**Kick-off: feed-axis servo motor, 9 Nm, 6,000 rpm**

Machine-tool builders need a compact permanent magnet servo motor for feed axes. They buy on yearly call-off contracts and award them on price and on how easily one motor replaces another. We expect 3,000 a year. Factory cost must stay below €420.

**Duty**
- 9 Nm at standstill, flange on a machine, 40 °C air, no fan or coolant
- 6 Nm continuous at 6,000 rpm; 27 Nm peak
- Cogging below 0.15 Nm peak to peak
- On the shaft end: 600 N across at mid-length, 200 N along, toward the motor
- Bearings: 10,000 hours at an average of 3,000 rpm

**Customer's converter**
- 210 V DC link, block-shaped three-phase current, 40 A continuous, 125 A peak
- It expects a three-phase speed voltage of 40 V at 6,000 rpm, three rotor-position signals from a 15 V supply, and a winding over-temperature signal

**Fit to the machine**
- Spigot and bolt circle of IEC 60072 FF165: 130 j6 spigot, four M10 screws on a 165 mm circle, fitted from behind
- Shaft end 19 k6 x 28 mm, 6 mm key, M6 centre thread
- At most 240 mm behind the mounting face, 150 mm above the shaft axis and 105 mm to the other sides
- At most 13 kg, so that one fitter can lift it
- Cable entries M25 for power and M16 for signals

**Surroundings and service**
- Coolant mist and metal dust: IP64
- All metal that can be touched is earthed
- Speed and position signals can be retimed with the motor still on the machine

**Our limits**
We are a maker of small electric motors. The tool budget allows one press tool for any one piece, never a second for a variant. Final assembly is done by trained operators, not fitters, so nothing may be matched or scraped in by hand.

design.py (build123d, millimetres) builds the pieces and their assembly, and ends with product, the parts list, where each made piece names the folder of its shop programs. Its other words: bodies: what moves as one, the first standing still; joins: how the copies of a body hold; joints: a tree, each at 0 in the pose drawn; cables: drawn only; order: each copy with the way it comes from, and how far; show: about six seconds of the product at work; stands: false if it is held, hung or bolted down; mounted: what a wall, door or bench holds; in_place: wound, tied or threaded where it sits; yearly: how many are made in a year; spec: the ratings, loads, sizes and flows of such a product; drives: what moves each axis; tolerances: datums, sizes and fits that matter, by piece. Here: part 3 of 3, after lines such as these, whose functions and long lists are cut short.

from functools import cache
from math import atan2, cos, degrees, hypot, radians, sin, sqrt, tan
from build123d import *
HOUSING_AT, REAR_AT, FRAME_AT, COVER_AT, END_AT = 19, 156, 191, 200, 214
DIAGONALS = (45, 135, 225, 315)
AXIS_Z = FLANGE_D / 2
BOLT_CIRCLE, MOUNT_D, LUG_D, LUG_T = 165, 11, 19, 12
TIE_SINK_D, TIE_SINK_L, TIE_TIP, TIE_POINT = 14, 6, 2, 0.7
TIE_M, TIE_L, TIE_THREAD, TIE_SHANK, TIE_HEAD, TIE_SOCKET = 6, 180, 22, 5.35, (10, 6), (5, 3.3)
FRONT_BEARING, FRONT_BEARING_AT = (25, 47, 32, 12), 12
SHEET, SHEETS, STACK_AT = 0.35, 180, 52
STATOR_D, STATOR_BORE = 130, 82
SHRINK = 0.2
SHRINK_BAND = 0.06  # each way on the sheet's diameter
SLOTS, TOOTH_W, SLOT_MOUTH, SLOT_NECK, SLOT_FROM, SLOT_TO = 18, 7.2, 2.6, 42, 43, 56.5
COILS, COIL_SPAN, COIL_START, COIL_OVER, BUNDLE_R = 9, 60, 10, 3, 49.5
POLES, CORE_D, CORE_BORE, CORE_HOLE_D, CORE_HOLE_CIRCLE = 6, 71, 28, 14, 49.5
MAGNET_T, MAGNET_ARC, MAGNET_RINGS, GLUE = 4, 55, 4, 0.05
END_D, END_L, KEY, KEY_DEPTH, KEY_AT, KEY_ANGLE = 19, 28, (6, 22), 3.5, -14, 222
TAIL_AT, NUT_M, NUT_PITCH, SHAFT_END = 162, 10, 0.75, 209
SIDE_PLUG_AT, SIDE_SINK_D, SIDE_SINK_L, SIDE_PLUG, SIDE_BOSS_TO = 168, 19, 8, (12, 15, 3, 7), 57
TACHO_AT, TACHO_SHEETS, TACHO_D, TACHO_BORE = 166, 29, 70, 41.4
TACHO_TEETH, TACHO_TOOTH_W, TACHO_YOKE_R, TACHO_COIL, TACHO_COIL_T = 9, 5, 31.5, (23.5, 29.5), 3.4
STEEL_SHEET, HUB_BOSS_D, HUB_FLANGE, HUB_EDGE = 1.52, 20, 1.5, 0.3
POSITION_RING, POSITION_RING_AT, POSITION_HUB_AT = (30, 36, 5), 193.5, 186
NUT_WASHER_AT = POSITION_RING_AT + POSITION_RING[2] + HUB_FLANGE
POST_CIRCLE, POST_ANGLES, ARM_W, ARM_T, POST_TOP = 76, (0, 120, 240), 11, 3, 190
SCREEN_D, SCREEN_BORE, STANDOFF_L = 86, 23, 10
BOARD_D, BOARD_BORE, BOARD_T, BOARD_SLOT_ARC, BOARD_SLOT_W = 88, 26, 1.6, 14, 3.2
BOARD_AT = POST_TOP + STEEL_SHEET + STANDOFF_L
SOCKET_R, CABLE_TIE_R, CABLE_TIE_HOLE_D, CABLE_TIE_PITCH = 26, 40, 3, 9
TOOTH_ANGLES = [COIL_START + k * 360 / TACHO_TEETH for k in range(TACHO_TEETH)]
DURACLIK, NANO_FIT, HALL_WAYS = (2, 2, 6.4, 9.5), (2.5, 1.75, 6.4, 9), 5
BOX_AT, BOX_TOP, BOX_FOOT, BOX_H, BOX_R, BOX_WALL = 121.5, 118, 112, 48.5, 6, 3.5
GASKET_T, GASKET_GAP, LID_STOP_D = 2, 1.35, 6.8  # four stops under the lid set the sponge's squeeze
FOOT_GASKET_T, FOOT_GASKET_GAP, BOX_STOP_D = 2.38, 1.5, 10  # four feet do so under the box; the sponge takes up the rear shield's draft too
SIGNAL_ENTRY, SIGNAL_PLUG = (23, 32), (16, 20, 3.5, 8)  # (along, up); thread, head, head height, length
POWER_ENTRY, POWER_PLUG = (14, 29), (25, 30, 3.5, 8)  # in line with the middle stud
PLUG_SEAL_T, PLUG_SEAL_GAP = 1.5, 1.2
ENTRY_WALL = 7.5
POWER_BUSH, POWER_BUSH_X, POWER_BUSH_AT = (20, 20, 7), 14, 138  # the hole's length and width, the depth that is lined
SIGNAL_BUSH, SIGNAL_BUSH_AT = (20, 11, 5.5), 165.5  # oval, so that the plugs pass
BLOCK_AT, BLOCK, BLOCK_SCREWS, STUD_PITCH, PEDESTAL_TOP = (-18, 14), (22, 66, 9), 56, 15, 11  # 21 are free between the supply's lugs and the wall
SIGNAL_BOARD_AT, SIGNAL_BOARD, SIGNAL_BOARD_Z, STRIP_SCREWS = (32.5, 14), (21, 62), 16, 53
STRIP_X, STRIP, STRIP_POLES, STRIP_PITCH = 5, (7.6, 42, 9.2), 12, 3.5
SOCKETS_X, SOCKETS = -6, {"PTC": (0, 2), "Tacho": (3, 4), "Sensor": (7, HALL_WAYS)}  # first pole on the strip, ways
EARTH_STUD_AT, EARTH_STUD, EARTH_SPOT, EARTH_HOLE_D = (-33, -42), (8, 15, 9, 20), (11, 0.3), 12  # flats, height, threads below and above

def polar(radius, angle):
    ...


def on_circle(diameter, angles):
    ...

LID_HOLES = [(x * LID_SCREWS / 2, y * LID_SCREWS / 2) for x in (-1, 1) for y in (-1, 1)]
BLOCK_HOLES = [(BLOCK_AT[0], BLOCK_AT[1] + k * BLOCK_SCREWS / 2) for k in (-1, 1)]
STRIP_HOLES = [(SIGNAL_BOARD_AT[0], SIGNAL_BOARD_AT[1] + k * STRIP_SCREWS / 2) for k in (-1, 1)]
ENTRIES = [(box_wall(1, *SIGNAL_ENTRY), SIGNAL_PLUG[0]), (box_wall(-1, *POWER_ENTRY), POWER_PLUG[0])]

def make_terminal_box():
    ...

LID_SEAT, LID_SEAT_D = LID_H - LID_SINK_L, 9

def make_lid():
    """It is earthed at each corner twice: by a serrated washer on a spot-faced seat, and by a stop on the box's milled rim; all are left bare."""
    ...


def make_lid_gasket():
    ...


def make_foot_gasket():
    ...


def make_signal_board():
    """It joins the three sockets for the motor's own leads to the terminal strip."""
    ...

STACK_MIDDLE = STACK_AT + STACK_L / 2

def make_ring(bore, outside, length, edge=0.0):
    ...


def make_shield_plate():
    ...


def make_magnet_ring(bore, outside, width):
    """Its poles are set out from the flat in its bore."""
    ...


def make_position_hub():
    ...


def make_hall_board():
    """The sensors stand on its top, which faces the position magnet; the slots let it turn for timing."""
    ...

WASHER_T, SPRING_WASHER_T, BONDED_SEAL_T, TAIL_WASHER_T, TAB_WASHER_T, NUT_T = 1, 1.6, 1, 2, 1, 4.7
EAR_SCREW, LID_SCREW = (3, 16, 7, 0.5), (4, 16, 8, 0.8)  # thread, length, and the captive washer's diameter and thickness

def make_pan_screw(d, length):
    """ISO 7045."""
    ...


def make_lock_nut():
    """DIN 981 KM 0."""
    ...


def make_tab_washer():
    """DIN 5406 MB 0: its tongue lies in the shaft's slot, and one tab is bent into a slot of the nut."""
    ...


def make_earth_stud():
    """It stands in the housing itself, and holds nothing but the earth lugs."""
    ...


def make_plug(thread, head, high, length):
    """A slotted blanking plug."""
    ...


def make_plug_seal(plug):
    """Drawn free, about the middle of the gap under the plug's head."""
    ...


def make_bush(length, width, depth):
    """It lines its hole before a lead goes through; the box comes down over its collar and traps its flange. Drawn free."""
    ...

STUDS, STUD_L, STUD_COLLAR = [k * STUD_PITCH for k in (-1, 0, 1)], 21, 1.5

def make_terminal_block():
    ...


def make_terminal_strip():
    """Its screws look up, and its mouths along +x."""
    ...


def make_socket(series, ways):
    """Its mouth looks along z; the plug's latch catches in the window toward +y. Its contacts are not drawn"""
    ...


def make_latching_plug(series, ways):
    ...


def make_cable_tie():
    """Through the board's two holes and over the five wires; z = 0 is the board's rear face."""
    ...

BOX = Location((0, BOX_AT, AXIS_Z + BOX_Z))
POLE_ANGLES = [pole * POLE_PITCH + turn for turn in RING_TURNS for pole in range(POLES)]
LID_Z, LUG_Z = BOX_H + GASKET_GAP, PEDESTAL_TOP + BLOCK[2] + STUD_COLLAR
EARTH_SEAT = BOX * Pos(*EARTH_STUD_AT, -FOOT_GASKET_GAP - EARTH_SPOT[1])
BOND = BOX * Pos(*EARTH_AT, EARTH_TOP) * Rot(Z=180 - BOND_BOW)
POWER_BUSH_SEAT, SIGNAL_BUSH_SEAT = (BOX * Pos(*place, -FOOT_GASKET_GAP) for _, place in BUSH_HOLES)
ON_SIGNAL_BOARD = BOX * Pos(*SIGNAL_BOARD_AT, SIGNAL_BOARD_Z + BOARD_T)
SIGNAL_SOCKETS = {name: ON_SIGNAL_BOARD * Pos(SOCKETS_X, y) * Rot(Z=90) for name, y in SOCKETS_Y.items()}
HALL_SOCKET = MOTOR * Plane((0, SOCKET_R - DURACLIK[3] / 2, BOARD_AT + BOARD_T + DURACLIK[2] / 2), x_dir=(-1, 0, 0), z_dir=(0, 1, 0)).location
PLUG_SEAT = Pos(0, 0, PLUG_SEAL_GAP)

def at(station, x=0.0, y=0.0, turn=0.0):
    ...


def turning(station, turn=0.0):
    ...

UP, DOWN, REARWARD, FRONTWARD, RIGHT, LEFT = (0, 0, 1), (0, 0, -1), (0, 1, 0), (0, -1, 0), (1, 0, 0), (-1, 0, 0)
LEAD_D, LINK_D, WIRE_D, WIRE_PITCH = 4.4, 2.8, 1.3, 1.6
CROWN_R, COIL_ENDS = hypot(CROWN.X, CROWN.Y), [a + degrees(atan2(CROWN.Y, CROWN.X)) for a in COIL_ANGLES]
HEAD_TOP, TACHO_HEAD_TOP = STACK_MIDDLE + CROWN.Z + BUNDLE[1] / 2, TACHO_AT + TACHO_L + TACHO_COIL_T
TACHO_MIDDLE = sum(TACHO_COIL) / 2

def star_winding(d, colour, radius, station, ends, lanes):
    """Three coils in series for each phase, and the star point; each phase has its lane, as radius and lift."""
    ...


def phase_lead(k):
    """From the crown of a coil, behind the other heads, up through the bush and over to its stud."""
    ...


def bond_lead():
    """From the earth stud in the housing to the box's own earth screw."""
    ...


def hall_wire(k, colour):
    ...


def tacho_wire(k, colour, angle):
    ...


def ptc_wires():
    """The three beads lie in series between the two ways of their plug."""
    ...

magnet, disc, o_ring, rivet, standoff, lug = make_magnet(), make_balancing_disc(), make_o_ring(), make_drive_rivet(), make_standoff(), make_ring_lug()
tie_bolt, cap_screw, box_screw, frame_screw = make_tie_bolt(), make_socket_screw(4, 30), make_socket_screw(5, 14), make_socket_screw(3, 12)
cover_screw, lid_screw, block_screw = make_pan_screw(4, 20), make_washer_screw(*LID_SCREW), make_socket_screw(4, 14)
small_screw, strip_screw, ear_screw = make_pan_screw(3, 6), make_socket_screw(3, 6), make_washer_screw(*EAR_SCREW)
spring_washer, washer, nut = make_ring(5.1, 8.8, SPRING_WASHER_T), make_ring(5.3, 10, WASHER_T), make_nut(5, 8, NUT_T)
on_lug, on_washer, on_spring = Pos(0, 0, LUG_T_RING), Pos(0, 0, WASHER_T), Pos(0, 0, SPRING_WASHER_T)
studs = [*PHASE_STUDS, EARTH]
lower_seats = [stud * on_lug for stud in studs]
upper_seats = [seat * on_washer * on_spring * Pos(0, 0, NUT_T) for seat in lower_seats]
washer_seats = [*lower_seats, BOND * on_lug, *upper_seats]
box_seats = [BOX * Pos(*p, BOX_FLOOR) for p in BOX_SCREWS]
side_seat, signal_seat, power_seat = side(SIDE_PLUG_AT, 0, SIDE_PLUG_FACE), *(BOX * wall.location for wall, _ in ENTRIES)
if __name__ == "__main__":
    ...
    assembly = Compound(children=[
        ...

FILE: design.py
        turning(POSITION_HUB_AT) * make_position_hub(),  # Position hub-1
        turning(POSITION_RING_AT) * make_magnet_ring(*POSITION_RING),  # Position magnet-1
        turning(NUT_WASHER_AT) * make_ring(10.5, 20, TAIL_WASHER_T),  # Tail washer-1
        turning(NUT_WASHER_AT + TAIL_WASHER_T) * make_tab_washer(),  # Tab washer-1
        turning(NUT_WASHER_AT + TAIL_WASHER_T + TAB_WASHER_T) * make_lock_nut(),  # Tail nut-1
        at(POST_TOP) * make_shield_plate(),  # Shield plate-1
        *[at(POST_TOP + STEEL_SHEET, *p) * standoff for p in on_circle(POST_CIRCLE, POST_ANGLES)],  # Standoff
        at(BOARD_AT + BOARD_T) * Rot(Y=180) * make_hall_board(),  # Hall board-1
        *[at(BOARD_AT + BOARD_T, *p) * small_screw for p in on_circle(POST_CIRCLE, POST_ANGLES)],  # Feedback screw
        HALL_SOCKET * make_socket(DURACLIK, HALL_WAYS),  # Hall socket-1
        HALL_SOCKET * make_latching_plug(DURACLIK, HALL_WAYS),  # Hall plug-1
        at(BOARD_AT + BOARD_T, 0, CABLE_TIE_R) * make_cable_tie(),  # Cable tie-1
        POWER_BUSH_SEAT * make_bush(*POWER_BUSH),  # Power bush-1
        SIGNAL_BUSH_SEAT * make_bush(*SIGNAL_BUSH),  # Signal bush-1
        BOX * Pos(0, 0, -FOOT_GASKET_T) * make_foot_gasket(),  # Foot gasket-1
        BOX * make_terminal_box(),  # Terminal box-1
        *[seat * spring_washer for seat in (EARTH_SEAT, *box_seats)],  # Spring washer
        EARTH_SEAT * on_spring * make_earth_stud(),  # Earth stud-1
        *[seat * on_spring * box_screw for seat in box_seats],  # Box screw
        BOX * Pos(*BLOCK_AT, PEDESTAL_TOP) * make_terminal_block(),  # Terminal block-1
        *[BOX * Pos(*p, PEDESTAL_TOP + BLOCK[2]) * block_screw for p in BLOCK_HOLES],  # Block screw
        *[terminal * lug for terminal in (*studs, BOND)],  # Ring lug
        *[seat * washer for seat in washer_seats],  # Terminal washer
        *[seat * on_washer * spring_washer for seat in washer_seats],  # Spring washer
        *[seat * on_washer * on_spring * nut for seat in (*lower_seats, *upper_seats)],  # Terminal nut
        BOND * on_lug * on_washer * on_spring * make_pan_screw(5, 10),  # Earth screw-1
        BOX * Pos(*SIGNAL_BOARD_AT, SIGNAL_BOARD_Z) * make_signal_board(),  # Signal board-1
        ON_SIGNAL_BOARD * Pos(STRIP_X, 0) * make_terminal_strip(),  # Terminal strip-1
        *[BOX * Pos(*p, SIGNAL_BOARD_Z + BOARD_T) * strip_screw for p in STRIP_HOLES],  # Strip screw
        SIGNAL_SOCKETS["PTC"] * make_socket(NANO_FIT, SOCKETS["PTC"][1]),  # PTC socket-1
        SIGNAL_SOCKETS["PTC"] * make_latching_plug(NANO_FIT, SOCKETS["PTC"][1]),  # PTC plug-1
        SIGNAL_SOCKETS["Tacho"] * make_socket(NANO_FIT, SOCKETS["Tacho"][1]),  # Tacho socket-1
        SIGNAL_SOCKETS["Tacho"] * make_latching_plug(NANO_FIT, SOCKETS["Tacho"][1]),  # Tacho plug-1
        SIGNAL_SOCKETS["Sensor"] * make_socket(NANO_FIT, HALL_WAYS),  # Sensor socket-1
        SIGNAL_SOCKETS["Sensor"] * make_latching_plug(NANO_FIT, HALL_WAYS),  # Sensor plug-1
        signal_seat * make_plug_seal(SIGNAL_PLUG),  # Sealing washer M16-1
        signal_seat * PLUG_SEAT * Rot(Z=40) * make_plug(*SIGNAL_PLUG),  # Signal entry plug-1
        power_seat * make_plug_seal(POWER_PLUG),  # Sealing washer M25-1
        power_seat * PLUG_SEAT * make_plug(*POWER_PLUG),  # Power entry plug-1
        BOX * Pos(0, 0, BOX_H - (GASKET_T - GASKET_GAP) / 2) * make_lid_gasket(),  # Lid gasket-1
        BOX * Pos(0, 0, LID_Z) * make_lid(),  # Lid-1
        *[BOX * Pos(*p, LID_Z + LID_SEAT) * lid_screw for p in LID_HOLES],  # Lid screw
    ])


def copies(name, count, first=1):
    return [f"{name}-{k}" for k in range(first, first + count)]


def put(names, way, travel):
    return {"put": [names] if isinstance(names, str) else names, "from": list(way), "travel": travel}


def away(angle):
    """From the axis, at that angle to the shaft's keys."""
    x, y = polar(1, KEY_ANGLE + angle)
    return -x, 0, y


def stacked(name, count, travel, first=1):
    return [put(sheet, REARWARD, travel) for sheet in copies(name, count, first)]


def bonded(name, count, first=1):
    sheets = copies(name, count, first)
    return [[a, b, "glue"] for a, b in zip(sheets, sheets[1:])]


def made(folder, material, finish):
    return {"folder": folder, "material": material, "finish": finish}


def unit(name, material, finish, grams, **more):
    return {"bought": name, "material": material, "finish": finish, "grams": grams, **more}


def thread(d, pitch, start, end, male=True, x=0, y=0):
    return {"male": male, "d": d, "pitch": pitch, "from": [x, y, start], "to": [x, y, end]}


def entry_thread(wall, d):
    return {"male": False, "d": d, "pitch": 1.5, "from": list(wall.origin), "to": list(wall.offset(-ENTRY_WALL).origin)}


def blanking_plug(name, sizes, grams):
    return unit(name, "PA6-GF30", PAINT, grams, threads=[thread(sizes[0], 1.5, 0, -sizes[3])])


def washer_screw(name, sizes, pitch, finish, grams):
    return unit(name, "steel C45", finish, grams, threads=[thread(sizes[0], pitch, 0, sizes[3] - sizes[1])])


def sealing_washer(plug):
    return unit(f"flat sealing washer {plug[0]} x {plug[1]} x {PLUG_SEAL_T}", "rubber FKM", "black rubber", round(plug[0] / 40, 1))


PAINT, DIE_CAST = "#3a4250 paint", "aluminium A380"
YELLOW_ZINC = "brass"
ELECTRICAL_STEEL = "electrical steel M270-35A"  # coated on both sides with insulating bonding varnish
SPONGE = "foam"
SLOT_FILM = "PET"
GLASS_FIBRE = "fabric"
MAGNET_ALLOY = "steel"
FRONT_BEARING_RINGS, REAR_BEARING_RINGS = ([f"{end} bearing {ring}-1" for ring in ("inner", "outer")] for end in ("Front", "Rear"))
TILES, PACKET = MAGNET_RINGS * POLES, SHEETS // MAGNET_RINGS

product = {
    "name": "Permanent magnet servo motor, short frame, 9 Nm, 6000 rpm",
    "yearly": 3000,
    # screws and bolts without a spring washer are fitted with thread-locking compound, which is not among the joins
    "pieces": {
        "Front shield": {**made("front_shield", DIE_CAST, "aluminium"), "threads": [thread(TIE_M, 1, HOUSING_AT, TIE_SINK_L, False, *p) for p in on_circle(BOLT_CIRCLE, DIAGONALS)]},
        "Housing": made("housing", "aluminium 6063-T6", PAINT),
        "Rear shield": made("rear_shield", DIE_CAST, PAINT),
        "Feedback frame": made("feedback_frame", DIE_CAST, PAINT),
        "Rear cover": made("rear_cover", DIE_CAST, PAINT),
        "Terminal box": {**made("terminal_box", DIE_CAST, PAINT), "threads": [entry_thread(*entry) for entry in ENTRIES]},
        "Lid": made("lid", DIE_CAST, PAINT),
        "Tie bolt": {**made("tie_bolt", "bolt steel 23MnB4", YELLOW_ZINC), "threads": [thread(TIE_M, 1, TIE_THREAD - TIE_L, -TIE_L)]},
        "Foot gasket": made("foot_gasket", SPONGE, "black rubber"),
        "Lid gasket": made("lid_gasket", SPONGE, "black rubber"),
        "Rating plate": made("rating_plate", "aluminium 5052-H32", "aluminium"),
        "Stator sheet": made("stator_sheet", ELECTRICAL_STEEL, "steel"),
        "Slot liner": made("slot_liner", SLOT_FILM, "#e8e2cc plastic"),
        "Slot wedge": made("slot_wedge", SLOT_FILM, "#e8e2cc plastic"),
        "Shaft": made("shaft", "steel C45", "steel"),
        "Rotor sheet": made("rotor_sheet", ELECTRICAL_STEEL, "steel"),
        "Balancing disc": made("balancing_disc", "aluminium 6061-T6", "aluminium"),
        "Bearing cap": made("bearing_cap", "free-cutting steel 11SMnPb30", "steel"),
        "Tacho sheet": made("tacho_sheet", ELECTRICAL_STEEL, "steel"),
        "Shield plate": made("shield_plate", "steel DC01", "zinc steel"),
        "Tacho hub": made("tacho_hub", "free-cutting steel 11SMnPb30", "steel"),
        "Position hub": made("position_hub", "free-cutting steel 11SMnPb30", "steel"),
        "Spacer": made("spacer", "brass C360", "brass"),
        "Hall board": made("hall_board", "FR4", "green plastic"),
        "Signal board": made("signal_board", "FR4", "green plastic"),
        # of coils, taping, lacing and bandage only the wire, cord and tape are bought: the maker winds them
        "Coil": unit("enamelled copper wire 1.12 mm, grade 2, class 200, 13 turns of four", "copper", "copper", 135),
        "Head tape": unit("glass and polyester insulating tape 0.15 x 10, class F", GLASS_FIBRE, "#e8e2cc plastic", 0.6),
        "Tacho coil": unit("enamelled copper wire 0.25 mm, 150 turns", "copper", "copper", 2.8),
        "Lacing cord": unit("glass lacing cord 1.5 mm", GLASS_FIBRE, "#d9c9a0 plastic", 1),
        "Thermistor": unit("one bead of a triple PTC thermistor 150 C, DIN 44082", "PET", "blue plastic", 0.15),
        "Magnet": unit("samarium-cobalt arc magnet R35.5 x 4 x 15.65, 55 degrees", MAGNET_ALLOY, "dark grey paint", 18.6),
        "Bandage": unit("resin-impregnated glass banding tape 0.23 x 10", GLASS_FIBRE, "#b9a96a plastic", 20),
        "Tacho magnet": unit("bonded ring magnet 40 x 34 x 8, six poles, with a flat", MAGNET_ALLOY, "dark grey paint", 16),
        "Position magnet": unit("bonded ring magnet 36 x 30 x 5, six poles, with a flat", MAGNET_ALLOY, "dark grey paint", 8),
        # both bearings are 2Z C3, with a grease for 150 C
        "Front bearing inner": {"bought": "BEARING 6005"},
        "Front bearing outer": {"bought": "BEARING 6005"},
        "Rear bearing inner": {"bought": "BEARING 6203"},
        "Rear bearing outer": {"bought": "BEARING 6203"},
        "Wave washer": unit("wave spring washer 39 x 30.5 x 0.5, free height 3.2", "spring steel", "blackened steel", 1.8, flexible=True),  # 70 N on the rear bearing
        "Circlip": unit("circlip DIN 471 25 x 1.2", "spring steel", "blackened steel", 1.9, flexible=True),
        "Lip seal": unit("shaft seal 25 x 32 x 5, steel case, FKM lip", "rubber FKM", "steel", 4),
        "O-ring": {"bought": "ORING 133x2", "material": "rubber FKM"},
        "Drive key": unit("parallel key DIN 6885 A 6 x 6 x 22", "steel C45", "steel", 6),
        "Tail key": unit("parallel key DIN 6885 A 4 x 4 x 32", "steel C45", "steel", 4),
        "Core key": unit("parallel key DIN 6885 A 4 x 4 x 56", "steel C45", "steel", 7),
        "Dowel pin": unit("slotted spring pin ISO 8752 4 x 16", "spring steel", "blackened steel", 1),
        "Tail washer": {"bought": "ISO7089 M10"},
        "Tab washer": unit("tab washer DIN 5406 MB 0", "steel DC01", "steel", 1.3),
        "Tail nut": unit("slotted lock nut DIN 981 KM 0, M10 x 0.75", "steel C45", "steel", 4, threads=[thread(NUT_M, NUT_PITCH, 0, 4, False)]),
        "Cap screw": {"bought": "ISO4762 M4x30", "finish": YELLOW_ZINC},
        "Bonded seal": unit("bonded seal M4, 4.1 x 7 x 1, steel ring with FKM lip", "rubber FKM", YELLOW_ZINC, 0.2),
        "Spring washer": unit("spring washer DIN 7980 5", "spring steel", "zinc steel", 0.4),  # drawn flat and without its slit
        "Frame screw": {"bought": "ISO4762 M3x12"},
        "Cover screw": {"bought": "ISO7045 M4x20", "finish": PAINT},
        "Tacho screw": washer_screw("pan screw M3 x 16 with captive plain washer, ISO 10644", EAR_SCREW, 0.5, "zinc steel", 1.2),
        "Feedback screw": {"bought": "ISO7045 M3x6"},
        "Standoff": unit("hexagon standoff M3 x 10, male and female", "brass C360", "brass", 1.8, threads=[thread(3, 0.5, 0, -6), thread(3, 0.5, STANDOFF_L, STANDOFF_L - 6, False)]),
        "Hall socket": unit("Molex DuraClik 502352 socket, five ways, gold, 125 C", "PA6", "black plastic", 0.7),

        "Hall plug": unit("Molex DuraClik ISL keyed latching plug, five ways, gold, 125 C", "PA6", "white plastic", 0.5),
        "Cable tie": unit("cable tie 2.5 x 100, PA46, 150 C", "PA6", "grey plastic", 0.1, flexible=True),
        **{f"{name} socket": unit(f"Molex Nano-Fit 105309 socket, {ways} ways, gold, 115 C", "PA6", "black plastic", round(0.15 * ways, 2)) for name, (_, ways) in SOCKETS.items()},
        **{f"{name} plug": unit(f"Molex Nano-Fit 105307 keyed latching plug, {ways} ways, gold, 115 C", "PA6", "white plastic", round(0.12 * ways, 2)) for name, (_, ways) in SOCKETS.items()},
        "Side plug": blanking_plug("blanking plug M12 x 1.5", SIDE_PLUG, 1.5),
        "Signal entry plug": blanking_plug("blanking plug M16 x 1.5", SIGNAL_PLUG, 2.5),
        "Power entry plug": blanking_plug("blanking plug M25 x 1.5", POWER_PLUG, 5.5),
        "Sealing washer M12": sealing_washer(SIDE_PLUG),
        "Sealing washer M16": sealing_washer(SIGNAL_PLUG),
        "Sealing washer M25": sealing_washer(POWER_PLUG),
        "Drive rivet": unit("grooved drive rivet ISO 8746 2.5 x 5", "stainless steel 304", "steel", 0.3),
        "Box screw": {"bought": "ISO4762 M5x14"},
        "Power bush": unit("flanged cable bush 20 x 17.5 x 13.5", "silicone", "black rubber", 1.3),
        "Signal bush": unit("flanged oval cable bush 20 x 11 x 12", "silicone", "black rubber", 0.9),
        "Terminal block": unit("motor terminal board, three M5 studs, 500 V 63 A", "bakelite", "#6b3f26 plastic", 45,
                               threads=[thread(5, 0.8, BLOCK[2] + STUD_COLLAR, BLOCK[2] + STUD_L, y=y) for y in STUDS]),
        "Block screw": {"bought": "ISO4762 M4x14"},
        "Ring lug": unit("ring cable lug DIN 46234 5-6", "copper", "zinc steel", 1.6),
        "Terminal washer": {"bought": "ISO7089 M5", "finish": "brass"},
        "Terminal nut": {"bought": "ISO4032 M5", "finish": "brass"},
        "Earth stud": unit("earth stud M5, hexagon 8 x 15, male at both ends", "brass C360", "brass", 11.5,
                           threads=[thread(5, 0.8, 0, -EARTH_STUD[2]), thread(5, 0.8, EARTH_STUD[1], EARTH_STUD[1] + EARTH_STUD[3])]),
        "Earth screw": {"bought": "ISO7045 M5x10", "finish": "brass"},
        "Terminal strip": unit("Phoenix PT 1,5/12-3,5-H screw terminal strip, twelve ways", "PA6", "green plastic", 6),  # PA66 with brass inserts
        "Strip screw": {"bought": "ISO4762 M3x6"},
        "Lid screw": washer_screw("pan screw M4 x 16 with captive serrated lock washer, DIN 6900", LID_SCREW, 0.7, PAINT, 2.3),  # only its top is painted
    },
    "bodies": {
        "frame": ["Front shield-1"],
        "rotor": ["Shaft-1", "Drive key-1", "Core key-1", *copies("Rotor sheet", SHEETS), *copies("Balancing disc", 2), *copies("Magnet", TILES), "Bandage-1",
                  "Front bearing inner-1", "Rear bearing inner-1", "Circlip-1", "Tail key-1", "Tacho hub-1", "Tacho magnet-1",
                  "Spacer-1", "Position hub-1", "Position magnet-1", "Tail washer-1", "Tab washer-1", "Tail nut-1"],
    },
    "joins": [
        # glue is the sheets' bonding varnish, the winding's resin and the magnets' epoxy; each join names one of the pieces that it wets
        *bonded("Stator sheet", SHEETS),
        *[join for k in range(MAGNET_RINGS) for join in bonded("Rotor sheet", PACKET, k * PACKET + 1)],
        *[[sheet, "Housing-1", "press"] for sheet in copies("Stator sheet", SHEETS)],
        *[[f"Dowel pin-{k + 1}", f"{piece}-1", "press"] for k, piece in enumerate(("Housing", "Housing", "Rear shield", "Housing", "Housing"))],
        *[[liner, f"Stator sheet-{SHEETS // 2}", "glue"] for liner in copies("Slot liner", SLOTS)],
        *[[f"Slot wedge-{(2 * k + slot) % SLOTS + 1}", f"Coil-{k + 1}", "glue"] for k in range(COILS) for slot in (0, 3)],
        *[[f"Coil-{k + 1}", f"Slot liner-{2 * k + 1}", "glue"] for k in range(COILS)],
        *[[f"Head tape-{k + 1}", f"Coil-{k % COILS + 1}", "tie"] for k in range(2 * COILS)],
        *[[f"Lacing cord-{k + 1}", f"Head tape-{k * COILS + 1}", "tie"] for k in range(2)],
        *[[f"Thermistor-{k}", f"Coil-{k}", "glue"] for k in (1, 2, 3)],
        *[[piece, "Shaft-1", "press"] for piece in (*copies("Rotor sheet", SHEETS), *copies("Balancing disc", 2), "Front bearing inner-1", "Rear bearing inner-1")],
        *[[key, "Shaft-1", "press"] for key in ("Drive key-1", "Core key-1", "Tail key-1")],  # h9 keys tapped into P9 keyways, drawn at one width
        *[[f"Magnet-{k + 1}", f"Rotor sheet-{k // POLES * PACKET + PACKET // 2}", "glue"] for k in range(TILES)],
        ["Bandage-1", "Magnet-1", "glue"],
        ["Circlip-1", "Shaft-1", "snap"],
        ["Lip seal-1", "Front shield-1", "press"],
        *bonded("Tacho sheet", TACHO_SHEETS),
        *[[coil, f"Tacho sheet-{TACHO_SHEETS // 2}", "tie"] for coil in copies("Tacho coil", TACHO_TEETH)],
        ["Tacho magnet-1", "Tacho hub-1", "glue"],
        ["Position magnet-1", "Position hub-1", "glue"],
        ["Hall socket-1", "Hall board-1", "solder"],
        ["Cable tie-1", "Hall board-1", "tie"],
        *[[piece, "Signal board-1", "solder"] for piece in ("Terminal strip-1", *(f"{name} socket-1" for name in SOCKETS))],
        *[[f"{name} plug-1", f"{name} socket-1", "snap"] for name in ("Hall", *SOCKETS)],
        ["Power bush-1", "Housing-1", "press"],
        ["Signal bush-1", "Rear shield-1", "press"],
        *[[rivet, "Housing-1", "press"] for rivet in copies("Drive rivet", 2)],
    ],
    "joints": [{"name": "shaft", "type": "hinge", "on": "frame", "moves": "rotor", "at": [0, FRONT_BEARING_AT, AXIS_Z], "axis": [0, 1, 0]}],
    # 9 N m is the torque at standstill, with the flange on a machine: its 190 W warm the winding by 94 K, to 134 C at 40 C ambient
    # the iron's losses lower the continuous torque with speed, to 6 N m at 6,000 rpm
    "drives": [{"joint": "shaft", "by": ["Coil-1", "Magnet-1"], "rated": 9, "peak": 27, "speed": 36000, "brake": False}],
    # Supply, all from the converter in the machine's cabinet, which also holds the contactor and the stop circuit:
    #   power    210 V link, 35 A, 110 A peak   M25 entry, studs U V W, three 6 mm2 leads, nine coils in star
    #   earth    PE                             M25 entry, earth stud in the housing, a 6 mm2 lead to the box; the lid by its screws and stops, the shields by their bare seats
    #   sensors  15 V, 65 mA at most            M16 entry, strip poles 8 to 12, five-way plug, five wires, Hall plug, Hall board (+15 V, 0 V, three signals)
    #   tacho    40 V at 6,000 rpm, an output   strip poles 4 to 7, four-way plug, four wires, tacho coils (R, S, T and star point)
    #   PTC      2.5 V from the trip input      strip poles 1 and 2, two-way plug, three beads in series, one in each phase; pole 3 takes the cable's screen
    "cables": [
        *[phase_lead(k) for k in range(3)],
        bond_lead(),
        *star_winding(LINK_D, "#d9c9a0", CROWN_R - 2.5, HEAD_TOP - 0.8, COIL_ENDS, [(38.5, -0.6), (37, 2.6), (39, 6)]),
        *star_winding(0.8, "#d9c9a0", TACHO_MIDDLE, TACHO_HEAD_TOP, [TOOTH_ANGLES[1] + k * 40 for k in range(TACHO_TEETH)], [(r, 2.5) for r in (24.5, 26, 27.5)]),
        *[hall_wire(k, colour) for k, colour in enumerate(("red", "black", "purple", "pink", "blue"))],
        *[tacho_wire(k, colour, TOOTH_ANGLES[tooth]) for k, (colour, tooth) in enumerate((("white", 0), ("brown", 1), ("orange", 2), ("grey", 3)))],
        *ptc_wires(),
    ],
    "order": [
        {"put": ["Housing-1"]},
        put("Dowel pin-1", FRONTWARD, 15),
        put("Dowel pin-2", REARWARD, 15),
        put(copies("Dowel pin", 2, 4), UP, 15),
        {"group": "stator", "steps": [
            *stacked("Stator sheet", SHEETS, 2),
            put(copies("Slot liner", SLOTS), REARWARD, 75),
            put(copies("Slot wedge", SLOTS), REARWARD, 75),  # the inserter draws them in together with the coils
            *[{"put": [coil], "in_place": "wound"} for coil in copies("Coil", COILS)],
            {"put": copies("Head tape", 2 * COILS), "in_place": "wound"},
            put(copies("Thermistor", 3), REARWARD, 10),
            {"put": copies("Lacing cord", 2), "in_place": "tied"}]},
        put("@stator", REARWARD, 145),
        put("Power bush-1", UP, 15),  # the leads' lugs and the thermistors' plug go out through it while the rear end is open
        {"group": "rotor", "steps": [
            {"put": ["Shaft-1"]},
            put("Balancing disc-1", REARWARD, 165),
            put("Core key-1", away(0), 8),
            *[step for k in range(MAGNET_RINGS) for step in ({"group": f"packet {k + 1}", "steps": stacked("Rotor sheet", PACKET, 2, k * PACKET + 1)}, put(f"@packet {k + 1}", REARWARD, 160))],
            put("Balancing disc-2", REARWARD, 100),
            *[put(f"Magnet-{k + 1}", away(a), 12) for k, a in enumerate(POLE_ANGLES)],
            {"put": ["Bandage-1"], "in_place": "wound"},
            put("Bearing cap-1", FRONTWARD, 65),
            put(FRONT_BEARING_RINGS, FRONTWARD, 55),
            put("Circlip-1", FRONTWARD, 42),
            put(REAR_BEARING_RINGS, REARWARD, 70),
            put("Front shield-1", FRONTWARD, 60),
            put(copies("Bonded seal", 4), FRONTWARD, 15),
            put(copies("Cap screw", 4), FRONTWARD, 40),
            put("Lip seal-1", FRONTWARD, 40),
            put("O-ring-1", REARWARD, 190)]},
        put("@rotor", FRONTWARD, 200),
        {"group": "rear shield", "steps": [{"put": ["Rear shield-1"]}, put("O-ring-2", FRONTWARD, 20), put("Wave washer-1", FRONTWARD, 20),
                                           put("Dowel pin-3", REARWARD, 15), put("Signal bush-1", UP, 15)]},
        put("@rear shield", REARWARD, 75),
        put(copies("Tie bolt", 4), REARWARD, 195),
        {"group": "tacho stator", "steps": [*stacked("Tacho sheet", TACHO_SHEETS, 2), {"put": copies("Tacho coil", TACHO_TEETH), "in_place": "wound"}]},
        put("@tacho stator", REARWARD, 50),  # its plug and the sensors' go out through the signal bush now
        put(copies("Tacho screw", 3), REARWARD, 40),
        {"put": ["Tail key-1"], "path": [[5 * c for c in away(0)], [0, 50, 0]]},
        {"group": "tacho rotor", "steps": [{"put": ["Tacho hub-1"]}, put("Tacho magnet-1", FRONTWARD, 15)]},
        put("@tacho rotor", REARWARD, 50),
        put("Spacer-1", REARWARD, 35),
        {"group": "frame", "steps": [{"put": ["Feedback frame-1"]}, put("O-ring-3", FRONTWARD, 10), put("Shield plate-1", REARWARD, 15), put(copies("Standoff", 3), REARWARD, 20)]},
        put("@frame", REARWARD, 30),
        put(copies("Frame screw", 3), REARWARD, 20),
        {"group": "position rotor", "steps": [{"put": ["Position hub-1"]}, put("Position magnet-1", FRONTWARD, 15)]},
        put("@position rotor", REARWARD, 25),
        put("Tail washer-1", REARWARD, 15),
        put("Tab washer-1", REARWARD, 15),
        put("Tail nut-1", REARWARD, 15),  # the tab is bent up after the nut is tight
        {"group": "board", "steps": [{"put": ["Hall board-1"]}, put("Hall socket-1", REARWARD, 10)]},
        put("@board", REARWARD, 15),
        put(copies("Feedback screw", 3), REARWARD, 15),
        put("Hall plug-1", UP, 10),
        {"put": ["Cable tie-1"], "in_place": "tied"},
        {"group": "cover", "steps": [{"put": ["Rear cover-1"]}, put("O-ring-4", FRONTWARD, 10)]},
        put("@cover", REARWARD, 25),
        put(copies("Cover screw", 4), REARWARD, 30),
        put("Foot gasket-1", UP, 12),
        put("Terminal box-1", UP, 12),
        put(copies("Spring washer", 5), UP, 55),
        put([*copies("Box screw", 4), "Earth stud-1"], UP, 62),
        {"group": "signal board", "steps": [{"put": ["Signal board-1"]}, put(["Terminal strip-1", *(f"{name} socket-1" for name in SOCKETS)], UP, 10)]},
        put("@signal board", UP, 40),
        put("Terminal block-1", UP, 45),
        put([*copies("Block screw", 2), *copies("Strip screw", 2)], UP, 50),
        put([f"{name} plug-1" for name in SOCKETS], UP, 35),
        put(copies("Ring lug", 5), UP, 45),
        put(copies("Terminal washer", 5), UP, 45),
        put(copies("Spring washer", 5, 6), UP, 45),
        put([*copies("Terminal nut", 4), "Earth screw-1"], UP, 45),
        put(copies("Terminal washer", 4, 6), UP, 45),
        put(copies("Spring washer", 4, 11), UP, 45),
        put(copies("Terminal nut", 4, 5), UP, 45),
        put("Lid gasket-1", UP, 10),
        put("Lid-1", UP, 15),
        put(copies("Lid screw", 4), UP, 25),
        *[put(piece, tuple(ENTRIES[0][0].z_dir), 15) for piece in ("Sealing washer M16-1", "Signal entry plug-1")],
        *[put(piece, tuple(ENTRIES[1][0].z_dir), 15) for piece in ("Sealing washer M25-1", "Power entry plug-1")],
        *[put(piece, RIGHT, 20) for piece in ("Sealing washer M12-1", "Side plug-1")],
        put("Rating plate-1", RIGHT, 10),
        put(copies("Drive rivet", 2), RIGHT, 10),
        put("Drive key-1", away(0), 10),
    ],
    "show": [{"move": {"shaft": 180}, "seconds": 1.2}, {"move": {"shaft": 0}, "seconds": 1.2},
             {"move": {"shaft": 1440}, "seconds": 2.6, "steady": True}, {"move": {"shaft": 1350}, "seconds": 1}],
    "stands": False,
    "mounted": ["Front shield-1"],
    # both halves of the shrink fit are held about their drawn sizes, so that the warm housing still grips the stack
    "tolerances": {
        "Stator sheet": {"features": [{"at": [-(STATOR_D + SHRINK) / 2, 0, SHEET / 2], "size": [-SHRINK_BAND, SHRINK_BAND]}]},
        "Housing": {"features": [{"at": [-STATOR_D / 2, 0, STACK_MIDDLE - HOUSING_AT], "size": "JS7"}]},
    },
    "spec": {
        "grams": 10500, "size": [185, 242, 227], "volts": 210, "ip": 64,
        "mates": [["Front shield-1", "PCD 165"], ["Terminal box-1", "M16x1.5"], ["Terminal box-1", "M25x1.5"]],
        "loads": [{"on": "Shaft-1", "newtons": 600, "way": list(DOWN), "at": [0, KEY_AT, AXIS_Z]}, {"on": "Shaft-1", "newtons": 200, "way": list(REARWARD), "at": [0, -END_L, AXIS_Z]},
                  {"joint": "shaft", "newton_metres": 27}],
    },
}
